**Hand-over note: table-top robot arm for training benches**

The customer services motion-control equipment. It also runs courses on benches that it builds itself. It wants a table-top robot arm with five rotary axes and an electric gripper, 50 a year.

**The job**
- The arm moves blocks of up to 0.5 kg and 20 mm width from a tray to a dish.
- With the fingers pointing straight down, it must reach bench level anywhere from 250 to 450 mm from the base's turning axis, over a 270° sweep.
- The gripper must turn a block 150° either way.
- A loaded quarter turn of the base at 450 mm may take 1.5 s.
- A block must go back to its spot within 0.5 mm.
- It runs up to eight hours a day, indoors, behind a guard.

**Training use**
- Trainees must see the motor of each of the five axes at work.
- They pull the plug in mid-cycle. The arm must keep its pose and its block for an hour, and know its pose when power returns.
- After a stop, someone must be able to move the arm by hand without drive power.
- The customer's own technicians want to change any motor with hand tools.

**Fitting the bench**
- The bench has no hole for cables. Four M6 bolts come up through it, 106 mm apart across and 64 mm front to back, and may enter the arm by 8 to 13 mm.
- The fixed base, with all that belongs to it, must fit 160 mm across by 400 mm front to back.
- One person carries the arm, so 12 kg at most.

**Fitting the cabinet**
- The control cabinet exists. It supplies 24 V, and a battery keeps a part of that, fused at 3 A, alive for three hours.
- Its two cables come from the rear and end in D-sub plugs: one high-density with 44 pins (shell size 3), one with 15 pins (shell size 2).

**Design reasoning**

**What the tray and the dish ask**

The links are 240 mm (upper arm), 210 mm (forearm) and 190 mm (wrist axis to fingertips). The shoulder axis stands 118 mm above the bench and 60 mm ahead of the turning axis. With the fingers plumb at bench level, the wrist is 72 mm above the shoulder. At 450 mm it is √(390² + 72²) = 397 mm away, of 450 available. At 250 mm it is 203 mm away, which bends the elbow 127° of its 135°.

The worst load is the arm held out level. I take 1.3 kg for the upper arm, 1.6 for the forearm with the elbow drive, 0.9 for the wrist, 0.5 for the gripper and 0.5 for the block:

- Shoulder: (1.3 × 0.12 + 1.6 × 0.29 + 0.9 × 0.46 + 0.5 × 0.56 + 0.5 × 0.63) × 9.81 = 16 N m.
- Elbow: (1.6 × 0.05 + 0.9 × 0.22 + 0.5 × 0.32 + 0.5 × 0.39) × 9.81 = 6.2 N m.
- Wrist, by the same sum: 1.5 N m.

**Motors at the joints, in plain view**

The elbow motor could sit at the shoulder and drive through a belt. That would save 0.62 kg × 9.81 × 0.24 m = 1.5 N m at the shoulder, which is rated for 24. The saving is small, and the belt would add stretch and part the motor from the axis that it drives. So the motors of shoulder, elbow, wrist and roll each sit on their own joint.

| Axis | Motor | Gearing | Rated / peak | Gravity asks |
|---|---|---|---|---|
| Base | 42 mm, 0.55 N m | 81:1 | 6 / 10 N m | none |
| Shoulder | 60 mm, 1.2 N m | 100:1 | 24 / 54 N m | 16 N m |
| Elbow | 42 mm, 0.55 N m | 100:1 | 7.8 / 28 N m | 6.2 N m |
| Wrist | 28 mm, 0.095 N m | 100:1 | 3.3 / 6.6 N m | 1.5 N m |
| Roll | 28 mm, 0.095 N m | 50:1 | 1.6 / 3.3 N m | little |

The elbow has the thinnest margin, because its reducer sets the limit and not its motor.

**A turntable over a bench without a hole**

A drive like the elbow's, stood upright under the turret, would be 16 + 36.5 + 72 + 16 = 140.5 mm tall and would fill the middle, where the cables should rise. Instead the base motor lies behind the table. It drives through a 3:1 planetary gearbox, bevel gears of 15 and 45 teeth, and a pinion of 14 teeth on a gear of 126. The table is then 34 mm high and hollow. The level arm tips it with 19 N m, which is about 2 × 19 / 0.0677 = 560 N on the crossed roller bearing, rated 5.7 kN.

At 450 mm the loaded arm has about 0.6 kg m². Rated torque brings it to 90°/s in 1.57 × 0.6 / 6 = 0.16 s, so a quarter turn takes about 1.2 s.

**Play at the fingertips**

The spur teeth are cut with 0.1 mm of backlash in all. At a pitch radius of 50.4 mm that is 0.9 mm at the fingers, too much for a 0.5 mm target. So the ring gear is split: its upper half is a ring that three springs press on the pinion's other flank, with 3 × 17 N × 0.041 m = 2 N m. The play left in gearbox and bevel gears is estimated at 1.4 minutes of arc, or 0.2 mm at 450 mm. A harder push than 2 N m makes the sprung half yield, so the arm should settle before it lets go.

**One joint, built four times**

Shoulder, elbow, wrist and roll share one stack. The link itself holds the lip seal and the crossed roller bearing. The reducer's case spigots into the same bore and clamps the bearing, with 0.1 mm left between case and link. The flexible cup is screwed to a steel output shaft. At the shoulder, plain screwed faces would slip at about a third of 100 N m by estimate, below the 54 N m peak. Diamond-coated shims there, at the elbow and at the wrist raise the grip.

**Holding on when the plug is pulled**

Spring brakes hold the shoulder with 0.6 × 100 = 60 N m and the elbow with 0.3 × 100 = 30 N m. The base has one too. A braked 42 mm motor at the wrist would add 0.51 kg × 9.81 × 0.21 m = 1.05 N m to the elbow, making 7.3 of 7.8. So the wrist keeps its 28 mm motor, and a steady 1 A in its windings, fed from the cabinet's battery, holds 0.095 × 100 = 9.5 N m. The gripper uses the same supply. The roll axis has neither a brake nor a holding current: gravity turns it little, and only friction holds it.

Four hold-to-release buttons sit beside the base motor. Three open one brake each. The fourth cuts the wrist's holding current through a relay in the cabinet; without it, the wrist would have to be overpowered, with at least 9.5 / 0.18 = 53 N at the fingers. It takes the last free pin of the 15-pin socket. The arm must be held meanwhile, or it falls. The customer has yet to be asked whether the existing cabinet has this relay and the one that switches the wrist to its holding current, or can take them.

Every motor carries a geared absolute encoder without a battery. Its wheels of 29 and 31 teeth tell 899 motor turns apart, and the longest travel needs fewer than 80.

**Gripping half a kilogram**

One pinion of 3 mm pitch radius moves two racks on miniature rails, and the jaws open 25 mm. At four fifths of its torque the motor gives 0.076 / 0.003 = 25 N, or 12.5 N on each jaw. A 4.9 N block then needs a friction of 4.9 / 25 = 0.2, which rubber caps should give.

**Plates, bars and powder**

Fifty arms a year don't carry moulds or casting patterns. The links, the cases and the gripper's plate and housing are milled or turned from 6061, and the shafts and gears of the drives are steel. Cable brackets are bent from 2.28 mm stainless sheet. Encoder covers, the cable duct and the odd-angled holders are sintered from PA12. The links therefore have flat faces, pockets open to one side and bores that share a set-up.

Motors, reducer sets, bearings, rails, bevel gears, seals, connectors, buffers and screws are bought.

**Cables that twist**

Five cables enter by the 44-pin socket, lie in a nylon duct under the base plate and rise through the table. Each has 630 mm in which to twist: 160° / 0.63 m = 254° a metre, on cable rated for 360. One ends at the shoulder motor; the other four run on outside the links, over brackets. The base motor has its own 15-pin socket.

The free loops at elbow, wrist and roll fare worse. Near the ends of travel their twist is estimated at up to 900° a metre. That is 900 / 360 = 2.5 times the cable's rating, too much even for open, replaceable cables that I treat as wearing parts.

**Putting together and taking apart**

Dowels go into bare shafts, so that no press force passes through a bearing. The table is built first, with the sprung ring wound on by one tooth and pinned until it meshes. Each joint is built into its link, then the links are joined from the base outward. The cables are laid from the tool inward.

The long case screws free an arm motor together with its adapter and wave generator. For the base motor the box beside it comes off first. The gripper's motor takes longest: its screws lie under the rails, so the sleeve, fingers, housing, racks and rails come off first. The axis's zero is then stored again.

The brake comes off with its motor, so something else must carry the arm meanwhile. A hardwood block, 60 mm square and 86 mm high, is to come with each arm; it isn't in the model yet. When the arm is level, the upper arm's underside is 118 - 30 = 88 mm above the bench, and the forearm's about 90. The block goes under the upper arm for the shoulder's motor, and under the middle of the forearm for the elbow's. For the wrist's motor, the fingers are first let down onto the bench.

**Verdicts**

- 0.5 kg block: met on joint torque; grip to be tested. 20 mm width: met, 25 mm.
- Reach of 250 to 450 mm: met. Sweep: met; the base turns 320°, though near both ends the base motor and the connector box are in the way at bench level. At the ends of the 270° the fingers are still at least 250 × sin 45° = 177 mm from the base's centre line, and those parts reach 78 mm at most. Gripper turn: met, ±170°.
- Quarter turn: met by calculation, 1.2 s. Return within 0.5 mm: to be tested.
- Motors in view: met for all five axes; the gripper's is hidden in its sleeve.
- Pose at switch-on: met, 899 motor turns told apart where fewer than 80 are needed.
- Pose and block held for an hour: met for base, shoulder and elbow by brakes, and for the gripper, and the wrist if the cabinet has or gets its changeover relay, by the cabinet's 2.3 Ah battery: even if each draws a full 1 A, it lasts 2.3 / 2 = 1.15 hours, and they stay below its 3 A fuse. To be tested for roll, which only friction holds.
- Moving by hand: partly missed. Base, shoulder, elbow and wrist have a release each (the wrist's needs its relay in the cabinet), and roll needs none, but nothing slows a released arm that slips from the hand. Effort at the released joints is to be tested.
- Bench bolts: met, four M6 threads 106 x 64 mm apart, with 9 + 5 = 14 mm of room for bolts that enter by up to 13. Plugs: met, a 44-pin socket of shell size 3 and a 15-pin one of size 2, both facing the rear. Base: met, 140 x 353 mm.
- Mass: met by estimate, 9.4 to 10.4 kg.
- Eight hours a day: missed as drawn, by the free cable loops; still to be tested, cables first. Motor change with hand tools: to be tested.

**To be done next**

The model that follows has neither of these yet. Both hold up its release.

1. While the shoulder's or elbow's brake is released, resistors across the motor's windings must slow a falling arm. Their size, and the effort they add by hand, have to be worked out.
2. The free cable loops must be up to three times as long: 900 / 3 = 300° a metre leaves the estimate some margin below 360. A path where they don't catch has to be found.

design.py (build123d, millimetres) builds the pieces and their assembly, and ends with product, the parts list, where each made piece names the folder of its shop programs. Its other words: bodies: what moves as one, the first standing still; joins: how the copies of a body hold; joints: a tree, each at 0 in the pose drawn; stops: copies that meet at the end of a range; couples: gears, screws, belts and cables; springs: their two ends; cables: drawn only; order: each copy with the way it comes from, and how far; show: about six seconds of the product at work; stands: false if it is held, hung or bolted down; mounted: what a wall, door or bench holds; in_place: wound, tied or threaded where it sits; carries: the load of its use; yearly: how many are made in a year; spec: the ratings, loads, sizes and flows of such a product; drives: what moves each axis; tools: tool points with their payload; unit: two parts of one bought reducer or screw; tolerances: datums, sizes and fits that matter, by piece. Part 1 of 5:

FILE: design.py
"""Table-top arm with five rotary axes and an electric gripper: milled links, strain wave joints, closed-loop steppers."""
from functools import cache
from math import acos, asin, atan2, ceil, cos, degrees, hypot, pi, radians, sin, tan

from build123d import *


class Sizes:
    """A named set of sizes, for pieces that come in several sizes."""

    def __init__(self, **sizes):
        self.__dict__.update(sizes)


def circle_of(diameter, count, start=0.0):
    return [polar(diameter / 2, start + k * 360 / count) for k in range(count)]


def square_of(side, other=None):
    return [(i * side / 2, k * (other or side) / 2) for i, k in ((1, 1), (-1, 1), (-1, -1), (1, -1))]


def polar(radius, angle):
    return radius * cos(radians(angle)), radius * sin(radians(angle))


# ---------------------------------------------------------------- shop standards
PITCH = {2: 0.4, 2.5: 0.45, 3: 0.5, 4: 0.7, 5: 0.8, 6: 1.0}
CLEARANCE = {2: 2.2, 2.5: 2.9, 3: 3.4, 4: 4.5, 5: 5.5, 6: 6.6}
COUNTERBORE = {2: 4.3, 2.5: 4.8, 3: 6, 4: 8, 5: 9.5}
DRILL_POINT = 140
EDGE = 0.5  # chamfer on outer edges and at the mouths of seats
LEAD = 0.3  # chamfer on spigots and small bores
FIT = 0.03  # play of a spigot in its bore
TRUE_FIT = 0.01  # of those that centre a reducer's parts on each other: motor pilot, adapter, case, cup and wave generator
PILOT = 1.5  # depth of the recess that centres a link on an output shaft
CLAMP_GAP = 0.1  # a clamped crossed roller ring stands so far proud of its seat, so that the screws clamp the ring whatever its tolerance
JOURNAL_GRIP = 0.006  # m5 under a ball bearing
TIGHT = {d: d - 0.02 for d in (2, 2.5, 3, 4, 8)}  # reamers for the end of a dowel that is pressed in
SLIP = {d: d + 0.02 for d in (3, 4)}  # and for the piece that goes over a pair of dowels
PRESSURE_ANGLE = 20
FLAT_L = 4  # of the flats under set screws

# ---------------------------------------------------------------- skeleton and pose
SHOULDER_X, SHOULDER_Z = 60, 118
UPPER_ARM_L, FOREARM_L, TOOL_L = 240, 210, 190
BASE_TURN, UPPER_ARM_LEAN, FOREARM_DROP = 5, 15.5, 42
UPRIGHT_Y, UPPER_ARM_Y, FOREARM_Y, WRIST_PLATE_Y = -34, -14, -41, -59  # front faces
UPPER_ARM_ANGLE = 90 - UPPER_ARM_LEAN
ELBOW_BEND = UPPER_ARM_ANGLE + FOREARM_DROP
WRIST_BEND = 90 - FOREARM_DROP
ELBOW_X = SHOULDER_X + polar(UPPER_ARM_L, UPPER_ARM_ANGLE)[0]
ELBOW_Z = SHOULDER_Z + polar(UPPER_ARM_L, UPPER_ARM_ANGLE)[1]
WRIST_X = ELBOW_X + polar(FOREARM_L, -FOREARM_DROP)[0]
WRIST_Z = ELBOW_Z + polar(FOREARM_L, -FOREARM_DROP)[1]

# ---------------------------------------------------------------- stepper motors, bought
# holes: square of the mounting screws; front, stack, rear, brake: lengths; slots: diameter round the coils; ties: square of the long screws
# each is ordered with a stepped shaft: its journal ends in a shoulder at neck from the flange, and the seat beyond has two flats and a tapped end
MOTOR_60 = Sizes(side=60, corner=4.5, holes=50, screw=4, screw_l=14, floor=7, pilot=36, pilot_h=1.5, front=11, stack=28, rear=12, brake=32,
                 journal=10, neck=10, shaft=8, shaft_l=20.5, end_screw=(4, 12), end_washer=(4.3, 12, 3),
                 rotor=36, slots=48, bearing=(19, 5), ties=38, tie=3, lead=5, cover=56, cover_h=20, cover_screws=circle_of(48, 3, 90))
MOTOR_42 = Sizes(side=42, corner=4.5, holes=31, screw=3, screw_l=8, floor=4, pilot=22, pilot_h=2, front=9, stack=26, rear=11, brake=26,
                 journal=8, neck=7, shaft=6, shaft_l=16.5, end_screw=(3, 8), end_washer=(3.2, 9, 2),
                 rotor=26, slots=37, bearing=(16, 5), ties=31, tie=3, lead=4, cover=40, cover_h=16, cover_screws=circle_of(33, 2))
MOTOR_28 = Sizes(side=28, corner=3, holes=23, screw=2.5, screw_l=6, floor=2.9, pilot=22, pilot_h=1.5, front=7, stack=14, rear=9, brake=0,
                 journal=6, neck=5.5, shaft=5, shaft_l=12, end_screw=(2.5, 8), end_washer=(2.7, 8, 1.5),
                 rotor=16, slots=24, bearing=(12, 4), ties=23, tie=2.5, lead=3, cover=28, cover_h=13.6, cover_screws=[])
GRIP_SHAFT = Sizes(neck=2, shaft=3, shaft_l=16, end_screw=None)  # the gripper's motor has this end instead
for motor in (MOTOR_60, MOTOR_42, MOTOR_28):
    motor.length = motor.front + motor.stack + motor.rear + motor.brake
POLES, ROTOR_TEETH, AIR_GAP, COIL_ROOM, SHAFT_FLAT = 8, 50, 0.1, 3.8, 0.5
STUB_D, STUB_L, STUB_COLLAR_D = 3, 3.3, 5  # rear end of each motor shaft; the motors are ordered with this stub and with the encoder's seats in their backs
BRAKE_DISC_T, ARMATURE_T, BRAKE_COIL_L, BRAKE_LEAD = 2.5, 3, 11, 2.5

# ---------------------------------------------------------------- absolute encoder, the same on every motor; heights from the motor's back
ENCODER_MODULE, ENCODER_PINION, ENCODER_BACKLASH = 0.3, 30, 0.04
ENCODER_WHEELS = {29: 45, 31: 225}  # teeth: direction from the shaft; 29 x 31 = 899 turns
WHEEL_SPOTS = {teeth: polar(ENCODER_MODULE * (teeth + ENCODER_PINION) / 2, angle) for teeth, angle in ENCODER_WHEELS.items()}
WELLS = [(0, 0), *WHEEL_SPOTS.values()]
WHEEL_Z, WHEEL_TOP, WHEEL_FOOT_D, WHEEL_HUB_D, WELL_D = 0.5, 2.5, 4, 5.7, 6.2
# each wheel turns on a stainless spindle that is pressed into the motor's back; the room over the spindle's tip is filled with instrument grease, and the hub touches nothing
SPINDLE_D, SPINDLE_L, WHEEL_BORE, GREASE_ROOM_D = 2, 6, 2.03, 3
SPINDLE_IN = SPINDLE_L - STUB_L
MAGNET_D, MAGNET_H, MAGNET_BORE, MAGNET_TOP = 4, 2, 4.1, 5.8
# the steel deck is a shield: each magnet turns in a well of its own, 0.7 below the rim, so that its sensor sees 46 mT and its neighbours bend the reading by 0.25 degrees at most
# the magnets stand above the deck's middle, so they draw the wheels down on their feet
ENCODER_SIDE, ENCODER_R, DECK_Z, DECK_TOP = 24, 2, 2.7, 6.5
POSTS, POST_D, POST_PILOT_D, POST_PILOT_H = [(8, -8), (-8, 8)], 5.5, 4, 0.8
BOARD_Z, BOARD_T = 7.7, 1.0
COVER_WALL, ENCODER_LEAD, ENCODER_LEAD_Z, OUTLET_Z = 1.2, 3, 10.2, 9.5  # the lead's height at the board's plug, and in a round cover's outlet
PLUG_WINDOW = (5.8, 3.4)  # for the board's plug, JST SH with 4 poles, 5 x 2.8
LEAD_HOLE, GROMMET_WALL, GROMMET_LIP = 6, 2.4, 0.8  # the plug passes the hole before the grommet goes in
COVER_SCREW_Z, SMALL_COVER_SCREW_Z = 12, 11.6

# ---------------------------------------------------------------- strain wave joints
# catalogue cup sets: od, w, pcd, n: circular spline; l: length; pd: pitch diameter; boss, bore, bpcd: the cup's boss; p, hub: wave generator
CUP_17 = Sizes(od=60, w=6.5, pcd=54, n=12, hole=3.5, l=32.5, pd=43.18, boss=27.2, bore=11, bpcd=19, bhole=3.5, p=4.6, hub=18.8, set=(3, 5), screw=(3, 12), cup_screw=(3, 14))
CUP_14 = Sizes(od=50, w=6, pcd=44, n=6, hole=3.5, l=28.5, pd=35.56, boss=23, bore=11, bpcd=17, bhole=3.5, p=4, hub=14.6, set=(3, 4), screw=(3, 12), cup_screw=(3, 14))
CUP_11 = Sizes(od=40, w=5, pcd=35, n=6, hole=2.9, l=25.8, pd=27.94, boss=17.5, bore=7, bpcd=12.5, bhole=2.4, p=3.6, hub=12.5, set=(2, 4), screw=(2.5, 10), cup_screw=(2, 10))
# all are ordered with the Oldham hub, the smallest with the larger one, for the motor's 5 mm shaft
CUP_8 = Sizes(od=30, w=4, pcd=25.5, n=6, hole=2.2, l=22.1, pd=20.32, boss=12.5, bore=5, bpcd=9, bhole=2.2, p=3.1, hub=11, set=(2, 3), screw=(2, 8), cup_screw=(2, 10))
ROLLER_60 = Sizes(d=60, od=76, b=8, pitch=67.7, roller=3)
ROLLER_40 = Sizes(d=40, od=65, b=10, pitch=52, roller=3.8)
ROLLER_25 = Sizes(d=25, od=41, b=8, pitch=32.7, roller=3)
ROLLER_20 = Sizes(d=20, od=36, b=8, pitch=27.7, roller=3)
CASE_SPIGOT, ADAPTER_SPIGOT, SEAL_W, SEAL_SEAT, SEAL_LIP = 2, 2.5, 4, 4.5, 1.5
CUP_Z, RELIEF_Z = 1, 1.5  # the cup's boss stands on the hub disc; the case is relieved round the disc
CORD, CORD_SEAT_W, CORD_SEAT_H = 1, 1.4, 0.75
SEAL_GRIP, LIP_GRIP, BOND_PLAY = 0.2, 0.4, 0.02  # on the diameter: a seal in its seat, its lip on the shaft, room for retaining compound
SHIM = 0.15  # friction shims on both sides of a hub disc: with them the cup screws carry 100 N m at the shoulder, 89 at the elbow and 28 at the wrist, without them a third of that
# shaft: output diameter, on which the seal runs; neck: how far it stands out of the link; out: screw, length, grip; mouth: the adapter's seat
WRIST_OUTPUT = dict(bearing=ROLLER_20, shaft=25, seal=32, neck=3.5, out=(3, 12, 7.5), out_pcd=18, dowel=(2.5, 8), relief=29.5, washer=1.5)
SHOULDER = Sizes(cup=CUP_17, motor=MOTOR_60, bearing=ROLLER_40, shaft=45, seal=52, neck=3.5, out=(5, 16, 9), out_pcd=33, dowel=(4, 10), relief=54, washer=2,
                 side=88, corner=None, height=35.5, room=45, mouth=62, bolt=(4, 45), bolts=circle_of(76, 8, 22.5), bolt_sink=5)
ELBOW = Sizes(cup=CUP_14, motor=MOTOR_42, bearing=ROLLER_25, shaft=30, seal=37, neck=12.5, out=(4, 16, 10), out_pcd=21, dowel=(3, 10), relief=37, washer=2,
              side=58, corner=6, height=31.5, room=37, mouth=52, bolt=(4, 45), bolts=square_of(46), bolt_sink=0)
WRIST = Sizes(cup=CUP_11, motor=MOTOR_28, **WRIST_OUTPUT, side=48, corner=5, height=29, room=29.5, mouth=42, bolt=(3, 40), bolts=square_of(38), bolt_sink=0)
ROLL = Sizes(cup=CUP_8, motor=MOTOR_28, **WRIST_OUTPUT, side=46, corner=5, height=25.5, room=21.6, mouth=40, bolt=(3, 35), bolts=square_of(36), bolt_sink=0)
for joint in (SHOULDER, ELBOW, WRIST, ROLL):
    joint.bearing_z = -CASE_SPIGOT - joint.bearing.b
    joint.t = SEAL_LIP + SEAL_SEAT - joint.bearing_z  # thickness of the carrying link
    joint.out_z = -joint.t - joint.neck
    joint.spline_z = CUP_Z + joint.cup.l - joint.cup.p - joint.cup.w
    joint.washer_z = CUP_Z + 0.084 * joint.cup.pd
    joint.motor_z = CUP_Z + joint.cup.l + joint.motor.neck  # the wave generator's hub lies on the motor shaft's shoulder
    joint.flange = joint.motor_z - joint.height
    joint.out_holes, joint.dowel_spot = circle_of(joint.out_pcd, 6), polar(joint.out_pcd / 2, 30)
    joint.cup_holes, joint.spline_holes = circle_of(joint.cup.bpcd, 6), circle_of(joint.cup.pcd, joint.cup.n)
    joint.bolt_in = joint.bolt[1] - joint.motor_z + joint.bolt_sink
    joint.shim = 0 if joint is ROLL else SHIM
    joint.disc_top, joint.journal_z = CUP_Z - joint.shim, -CASE_SPIGOT - joint.shim
    joint.cup_screw_in = joint.cup.cup_screw[1] - joint.washer - joint.washer_z + joint.journal_z

# ---------------------------------------------------------------- rotary table; heights from the bench
TABLE_SIDE, TABLE_R, BASE_T, FLANGE_TOP, CROWN_D, CROWN_TOP = 120, 4, 9, 22, 116, 32
NOTCH, NOTCH_FROM, NOTCH_R, NOTCH_Z, TABLE_BOLTS = 26, 43, 8, 14, square_of(105)
EARTH_Z = 14
NOSE_W, NOSE_END, NOSE_R, NOSE_FLANGE_W, NOSE_FLANGE_T, NOSE_FLANGE_R = 32, 124, 14, 60, 14, 6.5  # the drive's nose behind the table
BENCH_HOLES, BENCH_RELIEF, TABLE_DOWELS = square_of(106, 64), (7, 5), [(-36, -52), (36, 52)]  # the bench's M6 bolts may enter 8 to 13
TABLE_DOWEL_POSITION = 0.02  # the dowels bring the pinion shaft's two bearings into line
TABLE_BEARING_Z, LEDGE_D, GEAR_ROOM_D, GEAR_ROOM_TOP = 20, 70, 104, 16.5
RING_Z = TABLE_BEARING_Z + ROLLER_60.b
RING_FLOOR, OUTPUT_FOOT = RING_Z - CLAMP_GAP, TABLE_BEARING_Z + CLAMP_GAP
RING_D, RING_BORE, RING_SINK_D, RING_SCREWS = 94, 69, 6.72, circle_of(85, 8, 22.5)
OUTPUT_D, OUTPUT_LAND_D, OUTPUT_BORE = 68, 65, 44
TURRET_SCREWS, GEAR_SCREWS, TURRET_DOWEL = circle_of(52, 5, 6), circle_of(52, 5, 42), polar(28, 132)
# 81 to 1 in all: spur gears 9, bevel gears 3, the motor's planetary gearbox 3; the stretched arm is then 14 times the rotor's inertia, and has 1.4 minutes of play
TABLE_MODULE, GEAR_TEETH, PINION_TEETH, PINION_SHIFT, TABLE_BACKLASH = 0.8, 126, 14, 0.3, 0.05
GEAR_Z, LASH_Z, GEAR_TOP, GEAR_BORE, GEAR_MOUTH, GEAR_SINK, GEAR_SPIGOT, PINION_TOP = 9.5, 12.5, 15.5, 41, 2, 3.2, 2, 16.5
# a scissor gear: the upper half of the ring gear's teeth is a ring that turns on the hub under a collar, and three springs press it on the pinion's other flank with 2 N m
# so the greased mesh has no play, and yields to 0.13 of run-out; the ring is wound on by one tooth, and a 3 mm pin holds it until it is in mesh
LASH_BORE, LASH_PLAY, LASH_FLOAT, LASH_COLLAR_D, LASH_COLLAR_PLAY, LASH_PIN_HOLE_D = 63, 0.04, 0.1, 67, 0.3, 3
LASH_SPRING = Sizes(d=4, wire=0.7, coils=8, free=12, fitted=10, r=41, count=3)
LASH_POCKET = Sizes(w=4.4, depth=2.1, relief=2.4)  # half of a spring lies in each ring; the corners are relieved, so that its ends seat flat
LASH_SEAT_D, LASH_COLLAR_Z, LASH_PIN_HOLE = LASH_BORE - LASH_PLAY, GEAR_TOP + LASH_FLOAT, polar(LASH_SPRING.r, 180 / LASH_SPRING.count)
LASH_TURN = degrees(2 * TABLE_BACKLASH / (TABLE_MODULE * GEAR_TEETH / 2))
PINION_Y = TABLE_MODULE * (GEAR_TEETH + PINION_TEETH) / 2
NOSE_REACH = NOSE_END - PINION_Y
BEARING_684, BEARING_685, BEARING_686 = Sizes(d=4, od=9, b=4, land=5.6), Sizes(d=5, od=11, b=5, land=6.9), Sizes(d=6, od=13, b=5, land=8.2)
# the teeth's thrust holds each bevel gear's shaft on a shimmed bearing, which sets the mesh; the shaft's other bearing floats
MESH_SHIM, MESH_SHIM_W, BEARING_FLOAT = 0.2, 1, 0.15
COLLAR_D, BEARING_RELIEF_D, PINION_SEAT_D, GEAR_SEAT_PLAY = 5.5, 7, 6, 0.01
BEVEL_MODULE, BEVEL_WHEEL, BEVEL_PINION, BEVEL_FACE, BEVEL_BACKLASH, BEVEL_Z = 0.6, 45, 15, 4, 0.015, 23.5
BEVEL_TOE = 1 - BEVEL_FACE / (BEVEL_MODULE / 2 * hypot(BEVEL_WHEEL, BEVEL_PINION))
BEVEL_ROOM_D, BEVEL_ROOM_TOP, WHEEL_HUB = 31, 24.5, 12
WHEEL_PIN, PINION_PIN = Sizes(d=2, l=12, at=1.8), Sizes(d=1.5, l=8, at=17)  # spring pins; at: from the cones' apex
# along the bevel shaft, from the pinion shaft's axis
BEVEL_BORE_END, BEVEL_TIP, BEVEL_HUB_END, BEVEL_BEARINGS_AT, COUPLING_AT = 9, 10, 20, (21, 60), 72
BEVEL_SEAT_D, BEVEL_COLLAR_D, BEVEL_SHAFT_D = 4, 6.5, 7.938  # the shaft's body stays as drawn bar, 5/16 inch
COUPLING = Sizes(d=16, l=20, hub=7, bore=6, set=(3, 5), room=18, key_hole=6)
COUPLING_SCREWS_AT = (COUPLING_AT + COUPLING.hub / 2, COUPLING_AT + COUPLING.l - COUPLING.hub / 2)
GEARBOX = Sizes(ratio=3, l=30, pilot=22, pilot_h=2, journal=12, shaft_l=15, room=34, room_l=20, holes=circle_of(28, 4, 45), floor=5)
BEVEL_SEAT_DEPTH, BEVEL_BORE_DEPTH = NOSE_REACH - BEVEL_BEARINGS_AT[1] + BEARING_FLOAT, NOSE_REACH - BEVEL_BORE_END
MOTOR_PLATE_FLOOR, MOTOR_PLATE_BORE, MOTOR_PLATE_SCREWS = 3, 9.5, square_of(51, 10)
MOTOR_PLATE_T = COUPLING_AT + COUPLING.l - COUPLING.hub + GEARBOX.shaft_l - NOSE_REACH
MOTOR_PLATE_SPIGOT = NOSE_REACH - BEVEL_BEARINGS_AT[1] - BEARING_686.b - MESH_SHIM

# ---------------------------------------------------------------- the cables' way out: loose in a duct under the base plate, to a box on the end of its wing
BASE_HOLE_D, CHANNEL_W, CHANNEL_H, CHANNEL_SLANT, CHANNEL_R, WING_FULL, WING_STEP, WING_END = 56, 30, 7.5, 24, 70, 162, 178, 212
# the nylon duct is the channel's floor and walls; its trumpet covers the hole's rim, and lets no cable bend tighter than three diameters
DUCT_PLAY, DUCT_WALL, DUCT_FLOOR, DUCT_ROOM_D, TRUMPET_BORE, TRUMPET_R, TRUMPET_RIM = 0.2, 1, 0.8, 58, 23, 15, 3
LUG_W, LUG_L, LUG_TOP, HUB_LUG_R, KNEE_LUG = 10, 10, 2.8, 34, (-25, 106)
BOX_X, BOX_FROM, BOX_END, BOX_W, BOX_FOOT, BOX_TOP, BOX_R, BOX_GRIP = -51, 180, 230, 54, 0.5, 16, 2, 2.8
BOX_ROOM_FROM, BOX_ROOM_W, BOX_ROOM_TOP, BOX_ROOM_R = 199, 41.6, 14, 5
CHANNEL_KNEE = (BOX_X, -BOX_X / tan(radians(CHANNEL_SLANT)))
BOX_TIE_Y, TIE_HOLE_D, TIE_HOLES_APART, BOX_SCREW_Y, BOX_SCREWS_APART = 206, 5, 24.5, 192, 42
BOX_TIE_HOLES, BOX_SCREWS = ([(BOX_X + side * apart / 2, y) for side in (-1, 1)] for apart, y in ((TIE_HOLES_APART, BOX_TIE_Y), (BOX_SCREWS_APART, BOX_SCREW_Y)))
# D-sub of shell size 3 (IEC 60807-3), high density, high enough for the plug's hood to clear the bench
SOCKET = Sizes(w=53, h=12.5, t=0.8, holes=47.04, shell=(39, 8.4, 6), back=(41.2, 10.6, 4), z=8.5, pitch=2.29, rows={2: 15, 0: 14, -2: 15})

# ---------------------------------------------------------------- the box beside the base motor: its leads, their socket and the four release buttons
# lengths from the motor plate's front, heights from the open side, which lies toward the motor
MOTOR_BOX = Sizes(gap=0.5, t=24, start=2, end=160, wall=2, room_from=26, room_end=151, screws=[(14, -14), (14, 14)], grip=8, buttons=(40, 58, 76, 94))
MOTOR_BOX_STEP = (NOSE_FLANGE_W - MOTOR_42.side) / 2 - MOTOR_BOX.gap
# D-sub of shell size 2 (IEC 60807-3)
MOTOR_SOCKET = Sizes(w=39.1, h=12.5, t=0.8, holes=33.32, shell=(25.2, 8.4, 6), back=(27.5, 10.6, 4), pitch=2.74, rows={1.42: 8, -1.42: 7})
BUTTON = Sizes(d=12, pitch=0.75, hole=12.2, head=14, head_h=1.5, cap=9, cap_in=2.5, proud=0.3, travel=1.5, thread_l=12, depth=18, tabs=(-2.5, 2.5), tab_l=5, nut=14, nut_t=3, wire=1.2)

# ---------------------------------------------------------------- links
TURRET_BACK, TURRET_W, TURRET_Z, TURRET_T, TURRET_R, CABLE_HOLE_D = 58, 90, 34, 14, 3, 40
LINER_BORE, LINER_BEAD, LINER_PLAY = 33.6, 5, 0.2  # keeps the cables off the hole's edge
TURRET_FRONT = SHOULDER_X + SHOULDER.side / 2
TURRET_TOP = TURRET_Z + TURRET_T
UPRIGHT_H = SHOULDER_Z - TURRET_TOP
UPRIGHT_SCREWS, UPRIGHT_DOWELS, UPRIGHT_GRIP, TURRET_GRIP = (-21, -7, 7, 21), (-35, 35), 8.5, 8
UPPER_ARM_W, UPPER_ARM_T = 60, 20
UPPER_POCKET = Sizes(start=52, end=196, w=44, depth=15, r=7)  # the pockets' depths
FOREARM_END_D = 54
FORE_POCKET = Sizes(start=46, end=180, w=38, depth=12, r=7)
FOREARM_CORNER = ELBOW.side / 2 - ELBOW.corner
FOREARM_TAPER = degrees(atan2(FOREARM_CORNER, FOREARM_L - FOREARM_CORNER) + acos((FOREARM_END_D / 2 - ELBOW.corner) / hypot(FOREARM_L - FOREARM_CORNER, FOREARM_CORNER))) - 90
WRIST_W, WRIST_TOP, WRIST_DROP, WRIST_R = 50, 26, 45, 4
WRIST_SCREWS, WRIST_DOWELS, WRIST_GRIP = (-12, 12), (-20.5, 0), 8
ROLL_BACK, WAIST_X, WAIST_FROM, WAIST_TO, WAIST_R, ROLL_R = 24, 2, -42, -24, 4, 2  # with the tool lifted, the forearm's last bracket and its cables lie in the waist

# ---------------------------------------------------------------- padded stops, a few degrees beyond the ranges
# the base from straight away from the table's nose, the upper arm from plumb, the forearm and the tool from straight
SWING, LEAN_RANGE, BEND_RANGE, WRIST_SWING, OVERTRAVEL = 160, (-45, 90), (0, 135), 100, 4
PAD_L, PAD_W, PAD_T, PAD_FLOOR, PAD_SINK_D, PAD_HOLES, PAD_SCREW_L = 24, 12, 6, 2.5, 6.5, (-7.5, 7.5), 8
STOP_PIN, STOP_PIN_L, STOP_SLEEVE_GRIP = 8, 24, 0.3
# base: a pin under the turret meets a pad on each side of the nose
BASE_PIN_IN, NOSE_PAD_Z = 9, 25
BASE_PIN_X = round((NOSE_W / 2 + PAD_T + STOP_PIN / 2) / sin(radians(SWING + OVERTRAVEL)), 1)
NOSE_PAD_Y = round(-BASE_PIN_X * cos(radians(SWING + OVERTRAVEL)))
# shoulder: the upper arm's edges land on two pads on a saddle behind the upright; their place is measured along the arm
SADDLE_W, SADDLE_H, SADDLE_FOOT, SADDLE_R, SADDLE_THROAT, SADDLE_EAR, PADS_AT = 86, 14, -50, 2, 8, 10, 31
STOP_ANGLES = (90 - LEAN_RANGE[1] - OVERTRAVEL, 90 - LEAN_RANGE[0] + OVERTRAVEL)
# elbow: a thick sleeve on a pin in the upper arm meets the two flat ends of a plate behind the forearm
ELBOW_PIN_IN, STOP_SLEEVE_D = 14, 20
STOP_PLATE = Sizes(side=56, r=5, bore=34, t=9.5, grip=5, screws=[(-25, 8), (25, 8)], turn=-45)
ELBOW_STOP_PIN = polar(STOP_SLEEVE_D / 2 / cos(radians((BEND_RANGE[1] - BEND_RANGE[0]) / 2 + OVERTRAVEL)), STOP_PLATE.turn + 270 - sum(BEND_RANGE) / 2)
# wrist: a sleeved pin behind the wrist plate runs in a groove in the forearm
WRIST_STOP = Sizes(r=21.5, pin=4, pin_l=16, pin_in=7, sleeve=8, groove=8.6, depth=7.5)
WRIST_STOP_END = WRIST_SWING + OVERTRAVEL - degrees(asin((WRIST_STOP.groove - WRIST_STOP.sleeve) / 2 / WRIST_STOP.r))

# ---------------------------------------------------------------- cable brackets, ties and connectors
SHEET, BEND_R, BRACKET_W, BRACKET_H, BRACKET_FOOT, BRACKET_TOP, BRACKET_R = 2.28, 2.3, 15, 20, 21, 17, 2
BRACKET_HOLES, TIE_AT, TIE_NOTCH, TIE_NECK = (9, 16), 11, 4.5, 8
UPPER_BRACKETS, FORE_BRACKETS, BRACKET_SCREW_IN = (76, 211), (48, 179), 6 - SHEET
ROLL_BRACKETS, ROLL_BRACKET_RISE = (-51, -10), 5  # on the roll plate's side, behind the connectors of wrist and roll
RAMP = Sizes(h=26, rise=45)  # the tongue of the forearm's last bracket slopes, so that the cables leave it level, over the roll plate's sweep
OFFSET = Sizes(reach=60, end=11, w=11, r=1.2, holes=11)  # an arm on the tongue holds the wrist's connector so far to the front that its cable passes the forearm in an open S
OFFSET_TIE_HOLES = [(-TIE_AT, side * OFFSET.holes / 2 - OFFSET.reach) for side in (-1, 1)]
GUIDE = Sizes(bore=16, mouth=18.6, d=22, groove=20.4, flat=10.3, l=12)  # a ring on the upper arm's first bracket, in which the cables slide and twist
TIE, SMALL_TIE = Sizes(w=3.6, t=1.2, head=(6.4, 4.6)), Sizes(w=2.5, t=1, head=(4.6, 3.6))
WRIST_CABLE, ELBOW_CABLE, SHOULDER_CABLE, CABLE_GAP = 4.5, 6, 6, 0.1
ELBOW_PLUG, SMALL_PLUG, MOTOR_PLUG = (25, 18, 36), (9, 10, 22), (14, 12, 30)  # in-line connectors: width, thickness, length
BOOT_TIE_AT = 12
PLUG_TIE_AT, MOTOR_TIE_Z, SHOULDER_PLUG_Z = 7, (28, 37), 47  # a tie holds the half on the moving cable; ties round the elbow's and the shoulder's motor

# ---------------------------------------------------------------- gripper; heights from the wrist axis
ADAPTER_TOP = -WRIST_DROP + ROLL.out_z + PILOT
ADAPTER_RIM, ADAPTER_H, SLEEVE_SCREW_DROP, SLEEVE_SCREWS = 3, 14, 10, (-11, 11)
SLEEVE, SLEEVE_WALL, SLEEVE_R, SLEEVE_PLAY = 34.925, 2.4, 3, 0.3
SLEEVE_PLUG = SLEEVE - 2 * SLEEVE_WALL - SLEEVE_PLAY
GRIP_X, GRIP_Y, GRIP_R, GRIP_TOP, GRIP_BAND, GRIP_T = 45, 50, 4, -118, 5, 11.5
RAIL_GROOVE, RAIL_PLAY = 1, 0.1  # the grooves set the rails, and a lip sets each rack on its carriage, so that the mesh needs no adjusting
GRIP_MOTOR_Z, RAIL_Z = GRIP_TOP - GRIP_BAND, GRIP_TOP - GRIP_T + RAIL_GROOVE
SLEEVE_L = ADAPTER_TOP - ADAPTER_RIM - GRIP_MOTOR_Z
BAND_SCREWS, HOUSING_WALL, HOUSING_H, HOUSING_FLOOR, HOUSING_SCREW_DROP = (-8, 8), 1.5, 20.2, 1.2, 3
STEP_X, STEP_Y = GRIP_X - 2 * HOUSING_WALL - 0.1, GRIP_Y - 2 * HOUSING_WALL - 0.1
RAIL = Sizes(l=37, w=7, h=4.8, waist=5.8, pitch=15, top=8, gap=1.5, block_w=17, block_l=22.5, steel_l=13.5, holes=square_of(8, 12), y=12.5)
RAIL_HOLES = square_of(RAIL.pitch, 2 * RAIL.y)
STROKE, OPENING = 12.5, 2.5  # of each jaw; how far it stands open
CARRIAGE_X = OPENING - STROKE / 2
RACK_Z = RAIL_Z - RAIL.top
GRIP_MODULE, GRIP_TEETH, GRIP_SHIFT, GRIP_BACKLASH = 0.5, 12, 0.3, 0.04
GRIP_PITCH_R = GRIP_MODULE * GRIP_TEETH / 2
RACK_LINE = -GRIP_PITCH_R - GRIP_MODULE * GRIP_SHIFT
GRIP_HUB_D, GRIP_NECK_D, GRIP_HUB_TO, GRIP_SCREW_AT, GRIP_SET_SCREW = 11, 4.9, 6.5, 4.25, (2, 4)
RACK_FROM, RACK_TO, RACK_T, RACK_GAPS, RACK_LIP_T, RACK_LIP_H = -13.5, 10.5, 3, range(-8, 4), 1.5, 2
RACK_BACK = -RAIL.y - RAIL.block_w / 2 - RACK_LIP_T
GRIP_TEETH_TOP = RACK_Z - GRIP_MOTOR_Z - 0.2  # from the motor's flange
GRIP_TEETH_END = RACK_Z - GRIP_MOTOR_Z - RACK_T + 0.1
SEAT_W, SEAT_L, SEAT_H, SEAT_R, SLOT_PLAY = 7, 14, 8.2, 2, 0.3
SEAT_X, SEAT_Y = RACK_TO - SEAT_W / 2, -13.5
SLOT_X = SEAT_X - CARRIAGE_X  # the slots' ends stop the jaws
RACK_HOLES = [(CARRIAGE_X + x, y - RAIL.y) for x, y in RAIL.holes]
FINGER_SCREWS = [(SEAT_X, SEAT_Y - 3.5), (SEAT_X, SEAT_Y + 3.5)]
FINGER_Z = RACK_Z - SEAT_H
CAP_T, CAP_L, TIP_T, TIP_W = 1, 21, 4, 10
FINGER_FACE, ROOT_TO, ROOT_H, BLADE_W, BLADE_T = OPENING + CAP_T, 19, 10, 12, 5
HEEL_H = 1  # the finger's heel lies against its seat and keeps the pads parallel
FINGER_L = TOOL_L + FINGER_Z - CAP_T
BLADE_L = FINGER_L + CAP_T - CAP_L
GUARD_OUT, GUARD_W, GUARD_H, GUARD_Z, GUARD_WALL, GUARD_EAR, GUARD_SCREWS = 13, 12, 19, -109, 1.2, 2.5, (-10, 10)
GUARD_SCREW_Z = GUARD_Z + GUARD_H / 2
# the gripper's cable hangs in a loop behind the tool; its connector lies on a shelf of the guard, a holder on the roll plate takes the other end, and both point down and away from the plate
LOOP_DIP, GRIP_PLUG_SPOT, TAB_W, TAB_T, SHELF_L, TAB_TIP = 15, (9.5, 22, 8), 8, 2.5, 27, 8
HOLDER = Sizes(y=10, t=4, h=25, spot=(46, 22, -28), turn=15, arm=22, arm_w=10)
GRIP_LEAD_Z = GRIP_MOTOR_Z + MOTOR_28.front + MOTOR_28.stack + MOTOR_28.lead / 2
GRIP_ENCODER_LEAD_Z = GRIP_MOTOR_Z + MOTOR_28.length + ENCODER_LEAD_Z
GRIP_LEAD, LEAD_SLOT, TONGUE_PLAY = 2, 5, 0.2  # the slot lets the sleeve slide over the plugged leads

DOWN, UP = (Align.CENTER, Align.CENTER, Align.MAX), (Align.CENTER, Align.CENTER, Align.MIN)


# ================================================================ features
def top(z, x=0.0, y=0.0):
    """A face that looks up; holes go down from it."""
    return Pos(x, y, z)


def underside(z, spots):
    """Places on a face that looks down."""
    return [Pos(x, y, z) * Rot(180, 0, 0) for x, y in spots]


def level(z, spots):
    return [Pos(x, y, z) for x, y in spots]


def on_side(point, outward):
    return Location(Plane(point, z_dir=outward))


def sink(d, depth, lead=0.0):
    """A flat-bottomed bore, with a lead-in."""
    Cylinder(d / 2, depth, align=DOWN, mode=Mode.SUBTRACT)
    if lead:
        Cone(d / 2, d / 2 + lead, lead, align=DOWN, mode=Mode.SUBTRACT)


def drill_tip(d):
    return d / 2 / tan(radians(DRILL_POINT / 2))


def drilled(d, depth):
    sink(d, depth)
    with Locations((0, 0, -depth)):
        Cone(0, d / 2, drill_tip(d), align=DOWN, mode=Mode.SUBTRACT)


def thread_depth(d, screw_in):
    return ceil(2 * (screw_in + 1.5 * PITCH[d])) / 2


def tapped(d, screw_in):
    """A blind thread for a screw that goes in so far."""
    depth = thread_depth(d, screw_in)
    drilled(d - PITCH[d], depth + 2 * PITCH[d])
    sink(d, depth)


def reamed(d, pin_in):
    """A blind dowel hole for a pin that goes in so far."""
    drilled(round(d - 0.2, 1), pin_in + 1.5)
    sink(d, pin_in + 0.5, LEAD)


def counterbored(d, depth, through):
    sink(CLEARANCE[d], through)
    sink(COUNTERBORE[d], depth)


def chamfered(points):
    """Half section (radius, z); a third number chamfers that corner."""
    out = []
    for before, here, after in zip([points[-1], *points], points, [*points[1:], points[0]]):
        if len(here) == 2:
            out.append(here)
        else:
            out += [tuple(here[i] + here[2] * (p[i] - here[i]) / hypot(p[0] - here[0], p[1] - here[1]) for i in (0, 1)) for p in (before, after)]
    return out


def half_section(points):
    with BuildSketch(Plane.XZ) as sketch:
        with BuildLine():
            Polyline(*chamfered(points), close=True)
        make_face()
    return sketch.sketch


def break_edges(piece, *ends, size=EDGE):
    """Chamfers the outline of the top (-1) or bottom (0) face."""
    chamfer([edge for end in ends for edge in piece.faces().sort_by(Axis.Z)[end].outer_wire().edges()], size)


def flank(module, teeth, shift, backlash):
    """One side of an involute tooth gap, from root to past the tip: (radius, angle from the gap's middle)."""
    pitch, alpha = module * teeth / 2, radians(PRESSURE_ANGLE)
    base, root, tip = pitch * cos(alpha), pitch + module * (shift - 1.25), pitch + module * (shift + 1.1)
    tooth = (module * (pi / 2 + 2 * shift * tan(alpha)) - backlash) / (2 * pitch) + tan(alpha) - alpha
    start = max(base, root)
    radii = [start + (tip - start) * share for share in (0, 0.1, 0.3, 0.6, 1)]
    side = [(r, degrees(pi / teeth - tooth + tan(acos(base / r)) - acos(base / r))) for r in radii]
    return [(root, side[0][1])] * (root < base) + side


def tooth_gaps(module, teeth, shift, backlash, z):
    """All gaps of a spur gear that has a tooth on +x."""
    side = flank(module, teeth, shift, backlash)
    left, right = [polar(r, a) for r, a in side], [polar(r, -a) for r, a in side]
    with BuildSketch() as gap:
        with BuildLine():
            for points in (left, right):
                for arc in [points[-5:-2], points[-3:]] if teeth < 25 else [points[-5::2]]:
                    ThreePointArc(*arc)
                if len(points) > 5:
                    Line(*points[:2])
            Line(left[0], right[0])
            Polyline(left[-1], (side[-1][0] + module / 4, 0), right[-1])
        make_face()
    return [Pos(0, 0, z) * Rot(0, 0, (k + 0.5) * 360 / teeth) * gap.face() for k in range(teeth)]


def cut_teeth(module, teeth, shift, backlash, start, end):
    extrude(Sketch(tooth_gaps(module, teeth, shift, backlash, start)), end - start, dir=(0, 0, 1), mode=Mode.SUBTRACT)


def tip_radius(module, teeth, shift=0.0):
    return module * (teeth / 2 + 1 + shift)


def meshing(driver_angle, driver_teeth, toward, teeth):
    """The angle at which a gear meshes, that lies in this direction from its driver."""
    return toward + 180 + ((toward - driver_angle) * driver_teeth / 360 + 0.5) % 1 * 360 / teeth


# ================================================================ standard parts
@cache
def make_cap_screw(d, length):
    head, key = {2: (3.8, 1.5), 2.5: (4.5, 2), 3: (5.5, 2.5), 4: (7, 3), 5: (8.5, 4), 6: (10, 5)}[d]
    with BuildPart() as screw:
        revolve(half_section([(0, -length), (d / 2, -length, 0.12 * d), (d / 2, 0), (head / 2, 0), (head / 2, d, 0.09 * d), (0, d)]), Axis.Z)
        with BuildSketch(Plane.XY.offset(d)):
            RegularPolygon(key / 2, 6, major_radius=False)
        extrude(amount=-0.55 * d, mode=Mode.SUBTRACT)
    return screw.part


@cache
def make_button_screw(d, length):
    head, height, key = 1.9 * d, 0.55 * d, {3: 2, 4: 2.5}[d]
    with BuildPart() as screw:
        with BuildSketch(Plane.XZ):
            with BuildLine():
                Polyline((0.38 * d, height), (0, height), (0, -length), (0.38 * d, -length), (d / 2, 0.12 * d - length), (d / 2, 0), (head / 2, 0), (head / 2, 0.15 * height))
                RadiusArc((0.38 * d, height), (head / 2, 0.15 * height), 1.1 * d)
            make_face()
        revolve(axis=Axis.Z)
        with BuildSketch(Plane.XY.offset(height)):
            RegularPolygon(key / 2, 6, major_radius=False)
        extrude(amount=-0.35 * d, mode=Mode.SUBTRACT)
    return screw.part


@cache
def make_countersunk_screw(d, length):
    with BuildPart() as screw:
        revolve(half_section([(0, -length), (d / 2, -length, 0.1 * d), (d / 2, -0.62 * d), (1.12 * d, 0), (0, 0)]), Axis.Z)
        with BuildSketch():
            RegularPolygon(d / 3, 6, major_radius=False)
        extrude(amount=-0.44 * d, mode=Mode.SUBTRACT)
    return screw.part


@cache
def make_set_screw(d, length):
    with BuildPart() as screw:
        revolve(half_section([(0, -length), (d / 2, -length, 0.12 * d), (d / 2, 0), (0, 0)]), Axis.Z)
        with BuildSketch():
            RegularPolygon({2: 0.9, 3: 1.5}[d] / 2, 6, major_radius=False)
        extrude(amount=-0.39 * length, mode=Mode.SUBTRACT)
    return screw.part


@cache
def make_dowel(d, length):
    with BuildPart() as pin:
        Cylinder(d / 2, length, align=UP)
        chamfer(pin.edges().filter_by(GeomType.CIRCLE), 0.1 * d)
    return pin.part


@cache
def make_ring(bore, outside, height):
    with BuildPart() as ring:
        Cylinder(outside / 2, height, align=UP)
        if bore:
            Hole(bore / 2)
    return ring.part


def make_spring_pin(pin):
    """Drawn as it sits, a little over its hole."""
    with BuildPart() as tube:
        Cylinder(pin.d / 2 + 0.01, pin.l)
        chamfer(tube.edges().filter_by(GeomType.CIRCLE), 0.1 * pin.d)
        Hole(0.3 * pin.d)
        Box(0.1 * pin.d, pin.d, pin.l, align=(Align.CENTER, Align.MIN, Align.CENTER), mode=Mode.SUBTRACT)
    return tube.part


def crosswise(z):
    """A cross hole's middle; it runs along x."""
    return Pos(0, 0, z) * Rot(0, 90, 0)


def make_mesh_shim(b):
    return make_ring(b.od - 2 * MESH_SHIM_W, b.od - 0.1, MESH_SHIM)


def make_ball_bearing_inner(b):
    return make_ring(b.d, b.land, b.b)


def make_ball_bearing_outer(b):
    return make_ring(b.land + 0.4, b.od, b.b)


def make_o_ring(j):
    with BuildPart() as ring:
        Torus((j.mouth + CORD) / 2, CORD / 2)
    return ring.part


@cache
def make_lip_seal(shaft, outside):
    r, o = (shaft - LIP_GRIP) / 2, (outside + SEAL_GRIP) / 2
    with BuildPart() as seal:
        revolve(half_section([(o, 0, 0.3), (o, SEAL_W, 0.3), (o - 1, SEAL_W), (o - 1, 1), (r + 1.5, 1), (r + 0.9, 3.4), (r, 2.8), (r + 0.8, 0)]), Axis.Z)
    return seal.part


@cache
def make_roller_outer_ring(b):
    p, h, c = b.pitch / 2 + 0.25, b.roller * 0.707, b.b / 2
    with BuildPart() as ring:
        revolve(half_section([(p, 0), (b.od / 2, 0, 0.05 * b.b), (b.od / 2, b.b, 0.05 * b.b), (p, b.b), (p, c + h), (p + h, c), (p, c - h)]), Axis.Z)
        with BuildSketch(Plane.XZ):  # the seam of the split ring
            with Locations((b.od / 2, c)):
                Rectangle(0.8, 0.04 * b.b)
        revolve(axis=Axis.Z, mode=Mode.SUBTRACT)
    return ring.part


@cache
def make_roller_inner_ring(b):
    p, h, c = b.pitch / 2, b.roller * 0.707, b.b / 2
    with BuildPart() as ring:  # the row of crossed rollers is drawn as one ridge
        revolve(half_section([(b.d / 2, 0, 0.05 * b.b), (p - 0.25, 0), (p - 0.25, c - h), (p, c - h), (p + h, c), (p, c + h), (p - 0.25, c + h), (p - 0.25, b.b), (b.d / 2, b.b, 0.05 * b.b)]), Axis.Z)
    return ring.part


def make_circular_spline(j):
    c = j.cup
    with BuildPart() as ring:
        Cylinder(c.od / 2, c.w, align=UP)
        chamfer(ring.edges().filter_by(GeomType.CIRCLE), 0.01 * c.od)
        Hole(0.501 * c.pd)  # the fine teeth are drawn as smooth faces
        with Locations(*j.spline_holes):
            Hole(c.hole / 2)
    return ring.part


def make_flexspline(j):
    c = j.cup
    r, t, low, b = 0.4965 * c.pd, 0.012 * c.pd, c.p + c.w - c.l, c.boss / 2
    with BuildPart() as cup:
        revolve(half_section([(c.bore / 2, low), (b, low), (b, low + t / 2), (r - 4 * t, low + t / 2), (r - t / 2, low + 4 * t), (r - t / 2, -t), (r, 0), (r, c.w), (r - 1.5 * t, c.w),
                              (r - 1.5 * t, low + 4.5 * t), (r - 4.5 * t, low + 1.5 * t), (b, low + 1.5 * t), (b, low + 7 * t), (c.bore / 2, low + 7 * t)]), Axis.Z)
        with Locations(*j.cup_holes):
            Hole(c.bhole / 2)
    return cup.part


@cache
def make_friction_shim(c):
    with BuildPart() as shim:
        add(make_ring(c.bore + 0.2, c.boss, SHIM))
        with Locations(*circle_of(c.bpcd, 6)):
            Hole(c.bhole / 2)
    return shim.part


def set_screw_places(radius, z):
    """On the two flats of a motor shaft."""
    return [on_side((radius, 0, z), (1, 0, 0)), on_side((0, -radius, z), (0, -1, 0))]


def make_wave_generator(j):
    """The Oldham hub, on which the cam floats to find the cup's centre, is drawn as one with it"""
    c = j.cup
    ball, mid = 0.07 * c.pd, 0.41 * c.pd
    with BuildPart() as plug:
        Cylinder(0.475 * c.pd, c.w - 0.3, align=UP)
        with BuildSketch(Plane.XY.offset(c.w)):  # gap between the races of the thin bearing
            Circle(mid + 0.4 * ball)
            Circle(mid - 0.4 * ball, mode=Mode.SUBTRACT)
        extrude(amount=-c.w / 2, mode=Mode.SUBTRACT)
        with Locations(*level(c.w / 2, circle_of(2 * mid, 23))):
            Sphere(ball / 2)
        Cylinder(c.hub / 2, c.w + c.p, align=UP)
        Hole((j.motor.shaft + TRUE_FIT) / 2)
        with Locations(*set_screw_places(c.hub / 2, c.w + c.p / 2)):
            sink(c.set[0], c.hub / 2)
    return plug.part


def bevel_cone(teeth, mate):
    """Pitch angle, and a point (radius, distance from the apex along the axis) so many modules above the pitch line at the teeth's outer end."""
    cone = atan2(teeth, mate)
    return cone, lambda up: (BEVEL_MODULE * (teeth / 2 + up * cos(cone)), BEVEL_MODULE * (mate / 2 - up * sin(cone)))


def bevel_gaps(teeth, mate):
    """The tooth gaps of a straight bevel gear with its apex at the origin and a tooth on +x."""
    cone, heel = bevel_cone(teeth, mate)
    virtual = teeth / cos(cone)
    side = [(*heel(r / BEVEL_MODULE - virtual / 2), a / cos(cone)) for r, a in flank(BEVEL_MODULE, virtual, 0, BEVEL_BACKLASH)]
    side = [side[0], *side[-3:]]
    rays = [polar(r / z, a) for r, z, a in side] + [(heel(1.5)[0] / heel(1.5)[1], 0)] + [polar(r / z, -a) for r, z, a in side[::-1]]
    toe, back = ([Vector(x * z, y * z, z) for x, y in rays] for z in (0.97 * BEVEL_TOE * heel(1)[1], 1.01 * heel(-1.25)[1]))
    flanks = [[toe[k - 1], toe[k], back[k], back[k - 1]] for k in range(len(rays))]
    gap = Solid(Shell([Face(Wire.make_polygon(corners)) for corners in (toe, back, *flanks)]))
    return [Rot(0, 0, (k + 0.5) * 360 / teeth) * gap for k in range(teeth)]


def bevel_rim(teeth, mate):
    heel = bevel_cone(teeth, mate)[1]
    return [tuple(BEVEL_TOE * v for v in heel(-1.6)), tuple(BEVEL_TOE * v for v in heel(1)), heel(1), heel(-1.6)]


def make_bevel_wheel():
    rim, back, hub_top, hub_r = bevel_rim(BEVEL_WHEEL, BEVEL_PINION), BEVEL_Z - PINION_TOP, BEVEL_Z - BEVEL_ROOM_TOP + 0.5, WHEEL_HUB / 2
    with BuildPart() as wheel:
        revolve(half_section([(PINION_SEAT_D / 2, hub_top), (hub_r, hub_top), (hub_r, rim[0][1]), *rim, (rim[-1][0] - 1.5, back), (PINION_SEAT_D / 2, back)]), Axis.Z)
        add(bevel_gaps(BEVEL_WHEEL, BEVEL_PINION), mode=Mode.SUBTRACT)
        with Locations(crosswise(WHEEL_PIN.at)):
            Hole(WHEEL_PIN.d / 2, hub_r)
    return wheel.part


def make_bevel_pinion():
    rim = bevel_rim(BEVEL_PINION, BEVEL_WHEEL)
    with BuildPart() as pinion:
        revolve(half_section([(BEVEL_SEAT_D / 2, rim[0][1]), *rim, (rim[-1][0], BEVEL_HUB_END), (BEVEL_SEAT_D / 2, BEVEL_HUB_END)]), Axis.Z)
        add(bevel_gaps(BEVEL_PINION, BEVEL_WHEEL), mode=Mode.SUBTRACT)
        with Locations(crosswise(PINION_PIN.at)):
            Hole(PINION_PIN.d / 2)
    return pinion.part


def coupling_screw_places(radius):
    return [set_screw_places(radius, z - COUPLING_AT)[0] for z in COUPLING_SCREWS_AT]


def make_coupling():
    """Oldham coupling; its two hubs and the disc between them are drawn as one"""
    c = COUPLING
    r, bore, waist = c.d / 2, c.bore / 2, c.d / 2 - 0.3
    with BuildPart() as coupling:
        revolve(half_section([(0, c.hub), (bore, c.hub), (bore, 0, EDGE), (r, 0, LEAD), (r, c.hub), (waist, c.hub), (waist, c.l - c.hub), (r, c.l - c.hub), (r, c.l, LEAD),
                              (bore, c.l, EDGE), (bore, c.l - c.hub), (0, c.l - c.hub)]), Axis.Z)
        with Locations(*coupling_screw_places(r)):
            sink(c.set[0], r)
    return coupling.part


def make_gearbox_case():
    """On the base motor's flange; the teeth of sun, planets and ring are not drawn"""
    g, m = GEARBOX, MOTOR_42
    with BuildPart() as case:
        with BuildSketch() as section:
            Rectangle(m.side, m.side)
            chamfer(section.vertices(), m.corner)
        extrude(amount=-g.l)
        Cylinder((g.pilot - FIT) / 2, g.l + g.pilot_h, align=DOWN)
        Hole((g.journal + FIT) / 2)
        sink(m.pilot, m.pilot_h)
        with Locations(top(-m.pilot_h)):
            sink(g.room, g.room_l - m.pilot_h)
        with Locations(*underside(-g.l, g.holes)):
            sink(3, 7)
    return case.part

def make_gearbox_carrier():
    g, m = GEARBOX, MOTOR_42
    sun, rim, seat, web, face, end = m.shaft / 2 + 0.2, g.room / 2 - 0.5, (COUPLING.bore - GEAR_SEAT_PLAY) / 2, 0.1 - g.room_l, -g.l - g.pilot_h, -g.l - g.shaft_l
    with BuildPart() as carrier:
        revolve(half_section([(0, -m.shaft_l - 0.5), (sun, -m.shaft_l - 0.5), (sun, -m.neck - 1), (rim, -m.neck - 1), (rim, web), (g.journal / 2, web), (g.journal / 2, face),
                              (seat, face), (seat, end, LEAD), (0, end)]), Axis.Z)
        flat(COUPLING.bore, end + COUPLING.hub / 2)
    return carrier.part


def rail_section(play):
    w, n, h = RAIL.w / 2 + play, RAIL.waist / 2 + play, RAIL.h
    with BuildSketch(Plane.YZ) as section:
        with BuildLine():
            Polyline((0, -play), (w, -play), (w, h * 0.45), (n, h * 0.58), (n, h * 0.68), (w, h * 0.8), (w, h * 0.95 + play), (w - h * 0.05, h + play), (0, h + play), close=True)
        make_face()
        mirror(about=Plane.YZ)
    return section.sketch


def make_rail():
    with BuildPart() as rail:
        extrude(rail_section(0), RAIL.l / 2, both=True)
        with Locations((0, 0, RAIL.h)):
            with GridLocations(RAIL.pitch, 1, 2, 1):
                CounterBoreHole(1.2, 2.1, 2.3)
    return rail.part


def make_carriage():
    with BuildPart() as carriage:
        with Locations((0, 0, RAIL.gap)):
            Box(RAIL.steel_l, RAIL.block_w, RAIL.top - RAIL.gap, align=UP)
            Box(RAIL.block_l, 0.97 * RAIL.block_w, 0.95 * (RAIL.top - RAIL.gap), align=UP)
        extrude(rail_section(0.15), RAIL.block_l, both=True, mode=Mode.SUBTRACT)
        with Locations(*level(RAIL.top, RAIL.holes)):
            sink(2, 2.5)
    return carriage.part


def socket_screw_spots(s):
    return [(side * s.holes / 2, 0) for side in (-1, 1)]


def make_socket(s):
    """Its flange's back on z = 0."""
    (w, h, length), (back_w, back_h, back_l) = s.shell, s.back
    with BuildPart() as socket:
        with BuildSketch():
            RectangleRounded(s.w, s.h, 1)
            with Locations(*socket_screw_spots(s)):
                Circle(1.55, mode=Mode.SUBTRACT)
        extrude(amount=s.t)
        with BuildSketch():
            RectangleRounded(back_w, back_h, 2.5)
        extrude(amount=-back_l)
        with BuildSketch(Plane.XY.offset(s.t)) as shell:  # the D keys the plug
            Trapezoid(w + 2, h + 1, 80)
            fillet(shell.vertices(), 2.8)
            offset(amount=-0.5, mode=Mode.SUBTRACT)
            for y, pins in s.rows.items():
                with Locations((0, y)):
                    with GridLocations(s.pitch, 1, pins, 1):
                        Circle(0.4)
        extrude(amount=length)
    return socket.part


@cache
def make_button_body():
    """Its head's underside on z = 0."""
    b = BUTTON
    with BuildPart() as body:
        Cylinder(b.head / 2, b.head_h, align=UP)
        break_edges(body, -1, size=0.8)
        Cylinder(b.d / 2, b.thread_l, align=DOWN)
        Cylinder(b.d / 2 - 1, b.depth, align=DOWN)
        with Locations(*[(x, 0, -b.depth) for x in b.tabs]):
            Box(0.5, 2.2, b.tab_l, align=DOWN)
        with Locations(crosswise(2 - b.depth - b.tab_l)):
            Hole(0.6)
        with Locations(top(b.head_h)):
            sink(b.cap + 0.2, b.cap_in + b.travel + 0.1)
    return body.part


@cache
def make_button_cap():
    with BuildPart() as cap:
        with Locations(top(BUTTON.head_h - BUTTON.cap_in)):
            Cylinder(BUTTON.cap / 2, BUTTON.cap_in + BUTTON.proud, align=UP)
        fillet(cap.edges().sort_by(Axis.Z)[-1], 0.25)
    return cap.part


@cache
def make_button_nut():
    with BuildPart() as nut:
        with BuildSketch(Plane.XY.offset(-MOTOR_BOX.wall)):
            RegularPolygon(BUTTON.nut / 2, 6, major_radius=False)
            Circle(BUTTON.d / 2 + 0.04, mode=Mode.SUBTRACT)
        extrude(amount=-BUTTON.nut_t)
    return nut.part


@cache
def make_jack_post():
    with BuildPart() as post:
        with BuildSketch():
            RegularPolygon(4.75 / 2, 6, major_radius=False)
        extrude(amount=5)
        Cylinder(1.5, 6, align=DOWN)
        with Locations(top(5)):
            sink(2.8, 4)
    return post.part


@cache
def make_connector(width, thickness, length):
    """A latched pair of plug and socket in its cover."""
    with BuildPart() as pair:
        Box(width, thickness, length)
        fillet(pair.edges(), thickness / 5)
        with BuildSketch():  # seam
            Rectangle(width + 1, thickness + 1)
            RectangleRounded(width - 1, thickness - 1, thickness / 6, mode=Mode.SUBTRACT)
        extrude(amount=0.4, both=True, mode=Mode.SUBTRACT)
        with Locations((0, -thickness / 2, 0)):  # latch
            Box(width / 3, 3, length / 2.5)
    return pair.part


def bundle_spots(height):
    """The three wrist cables, the lower two at this height: (across, height, radius)."""
    r, half = WRIST_CABLE / 2, (WRIST_CABLE + CABLE_GAP) / 2
    return [(-half, height, r), (half, height, r), (0, height + 1.74 * half, r)]


# where the cables lie: on the brackets, and side by side in the base's channel
FORE_BUNDLE = bundle_spots(BRACKET_H + WRIST_CABLE / 2 + CABLE_GAP)
UPPER_BUNDLE = [*bundle_spots(FORE_BUNDLE[0][1] + ELBOW_CABLE - 0.4), (0, BRACKET_H + ELBOW_CABLE / 2 + CABLE_GAP, ELBOW_CABLE / 2)]
GUIDE_Z = BRACKET_H + GUIDE.flat
GUIDE_BUNDLE = [(across, height + GUIDE_Z - UPPER_BUNDLE[0][1] + 1, r) for across, height, r in UPPER_BUNDLE]
ROW_PITCH, ROW_Z, DUCT_ROW_Z = WRIST_CABLE + CABLE_GAP, CHANNEL_H - ELBOW_CABLE / 2 - CABLE_GAP, DUCT_PLAY + DUCT_FLOOR + ELBOW_CABLE / 2 + CABLE_GAP
ROW_EDGE = 1.5 * ROW_PITCH + (ELBOW_CABLE + CABLE_GAP) / 2
SHOULDER_LEADS = [(0, 1.2, MOTOR_60.lead / 2), (-1.4, -2.7, ENCODER_LEAD / 2), (1.6, -2.4, BRAKE_LEAD / 2)]
ELBOW_CABLE_SPOT = polar((MOTOR_42.side - MOTOR_42.corner) * cos(radians(45)) + ELBOW_CABLE / 2 + CABLE_GAP, 45)


def belt(rounds, off):
    """The outline so far off these circles (x, y, radius), which follow each other anticlockwise."""
    turns = [degrees(atan2(v - y, u - x) - acos((r - s) / hypot(u - x, v - y))) for (x, y, r), (u, v, s) in zip(rounds, [*rounds[1:], rounds[0]])]
    rim = lambda k, angle: Vector(rounds[k][:2]) + polar(rounds[k][2] + off, angle)
    with BuildSketch() as outline:
        with BuildLine():
            for k, (before, after) in enumerate(zip([turns[-1], *turns], turns)):
                Line(rim(k - 1, before), rim(k, before))
                if rounds[k][2] + off:
                    ThreePointArc(rim(k, before), rim(k, before + (after - before) % 360 / 2), rim(k, after))
        make_face()
    return outline.sketch, rim(0, turns[0]), rim(1, turns[0])


def make_tie(rounds, tie=TIE):
    """Drawn tight round these circles, with its head between the first two."""
    (outside, start, end), inside = belt(rounds, tie.t), belt(rounds, 0)[0]
    with BuildPart() as strap:
        with BuildSketch():
            add(outside)
            with Locations(Pos((start + end) / 2) * Rot(0, 0, degrees(atan2((end - start).Y, (end - start).X))) * Pos(0, tie.t - 0.1)):
                RectangleRounded(*tie.head, 0.8, align=(Align.CENTER, Align.MAX))
            add(inside, mode=Mode.SUBTRACT)
        extrude(amount=tie.w / 2, both=True)
    return strap.part


def sharp(spots):
    """Corners that a tie goes round, as circles without a radius."""
    return [(x, y, 0) for x, y in spots]


def plug_corners(size, y):
    """Of a connector's section with its middle at this height, anticlockwise from the upper right."""
    r = size[1] / 5
    return [(x, y + v, r) for x, v in square_of(size[0] - 2 * r, size[1] - 2 * r)]


def motor_corners(m, cut):
    """Of a motor's section, anticlockwise from its upper side's left end."""
    return sharp([tuple(Vector(x, y).rotate(Axis.Z, angle))[:2] for angle in (0, 90, 180, 270) for x, y in ((cut - m.side / 2, m.side / 2), (-m.side / 2, m.side / 2 - cut))])


BRACKET_NECK = sharp([(-TIE_NECK / 2, BRACKET_H - SHEET), (TIE_NECK / 2, BRACKET_H - SHEET)])


@cache
def make_cable_tie(with_elbow_cable):
    left, right, upper = (UPPER_BUNDLE if with_elbow_cable else FORE_BUNDLE)[:3]
    return make_tie([upper, left, *BRACKET_NECK, right])


def make_guide_tie():
    return make_tie([(0, GUIDE_Z, GUIDE.groove / 2), *BRACKET_NECK])


def make_bundle_tie():
    left, right, upper = bundle_spots(0)
    return make_tie([upper, left, right], SMALL_TIE)


@cache
def make_connector_tie():
    *three, last = plug_corners(SMALL_PLUG, BRACKET_H + SMALL_PLUG[1] / 2)
    return make_tie([*three, *BRACKET_NECK, last], SMALL_TIE)


def make_gripper_tie():
    tab = sharp([(side * TAB_W / 2, SMALL_PLUG[1] / 2 + TAB_T) for side in (1, -1)])
    first, second, *others = plug_corners(SMALL_PLUG, 0)
    return make_tie([*others, first, *tab, second], SMALL_TIE)


def make_holder_tie():
    far, (left, right, _) = -WRIST_CABLE / 2 - TAB_T, bundle_spots(0)
    return make_tie([*sharp([(-TAB_W / 2, far), (TAB_W / 2, far)]), right, left], SMALL_TIE)


def make_elbow_tie():
    return make_tie([*motor_corners(MOTOR_42, MOTOR_42.corner)[:6], (*ELBOW_CABLE_SPOT, ELBOW_CABLE / 2)])


def make_boot_tie():
    """Draws the mouth of the elbow connector's boot shut; its head is on the outer side."""
    first, *others = plug_corners(ELBOW_PLUG, 0)
    return make_tie([*others, first])
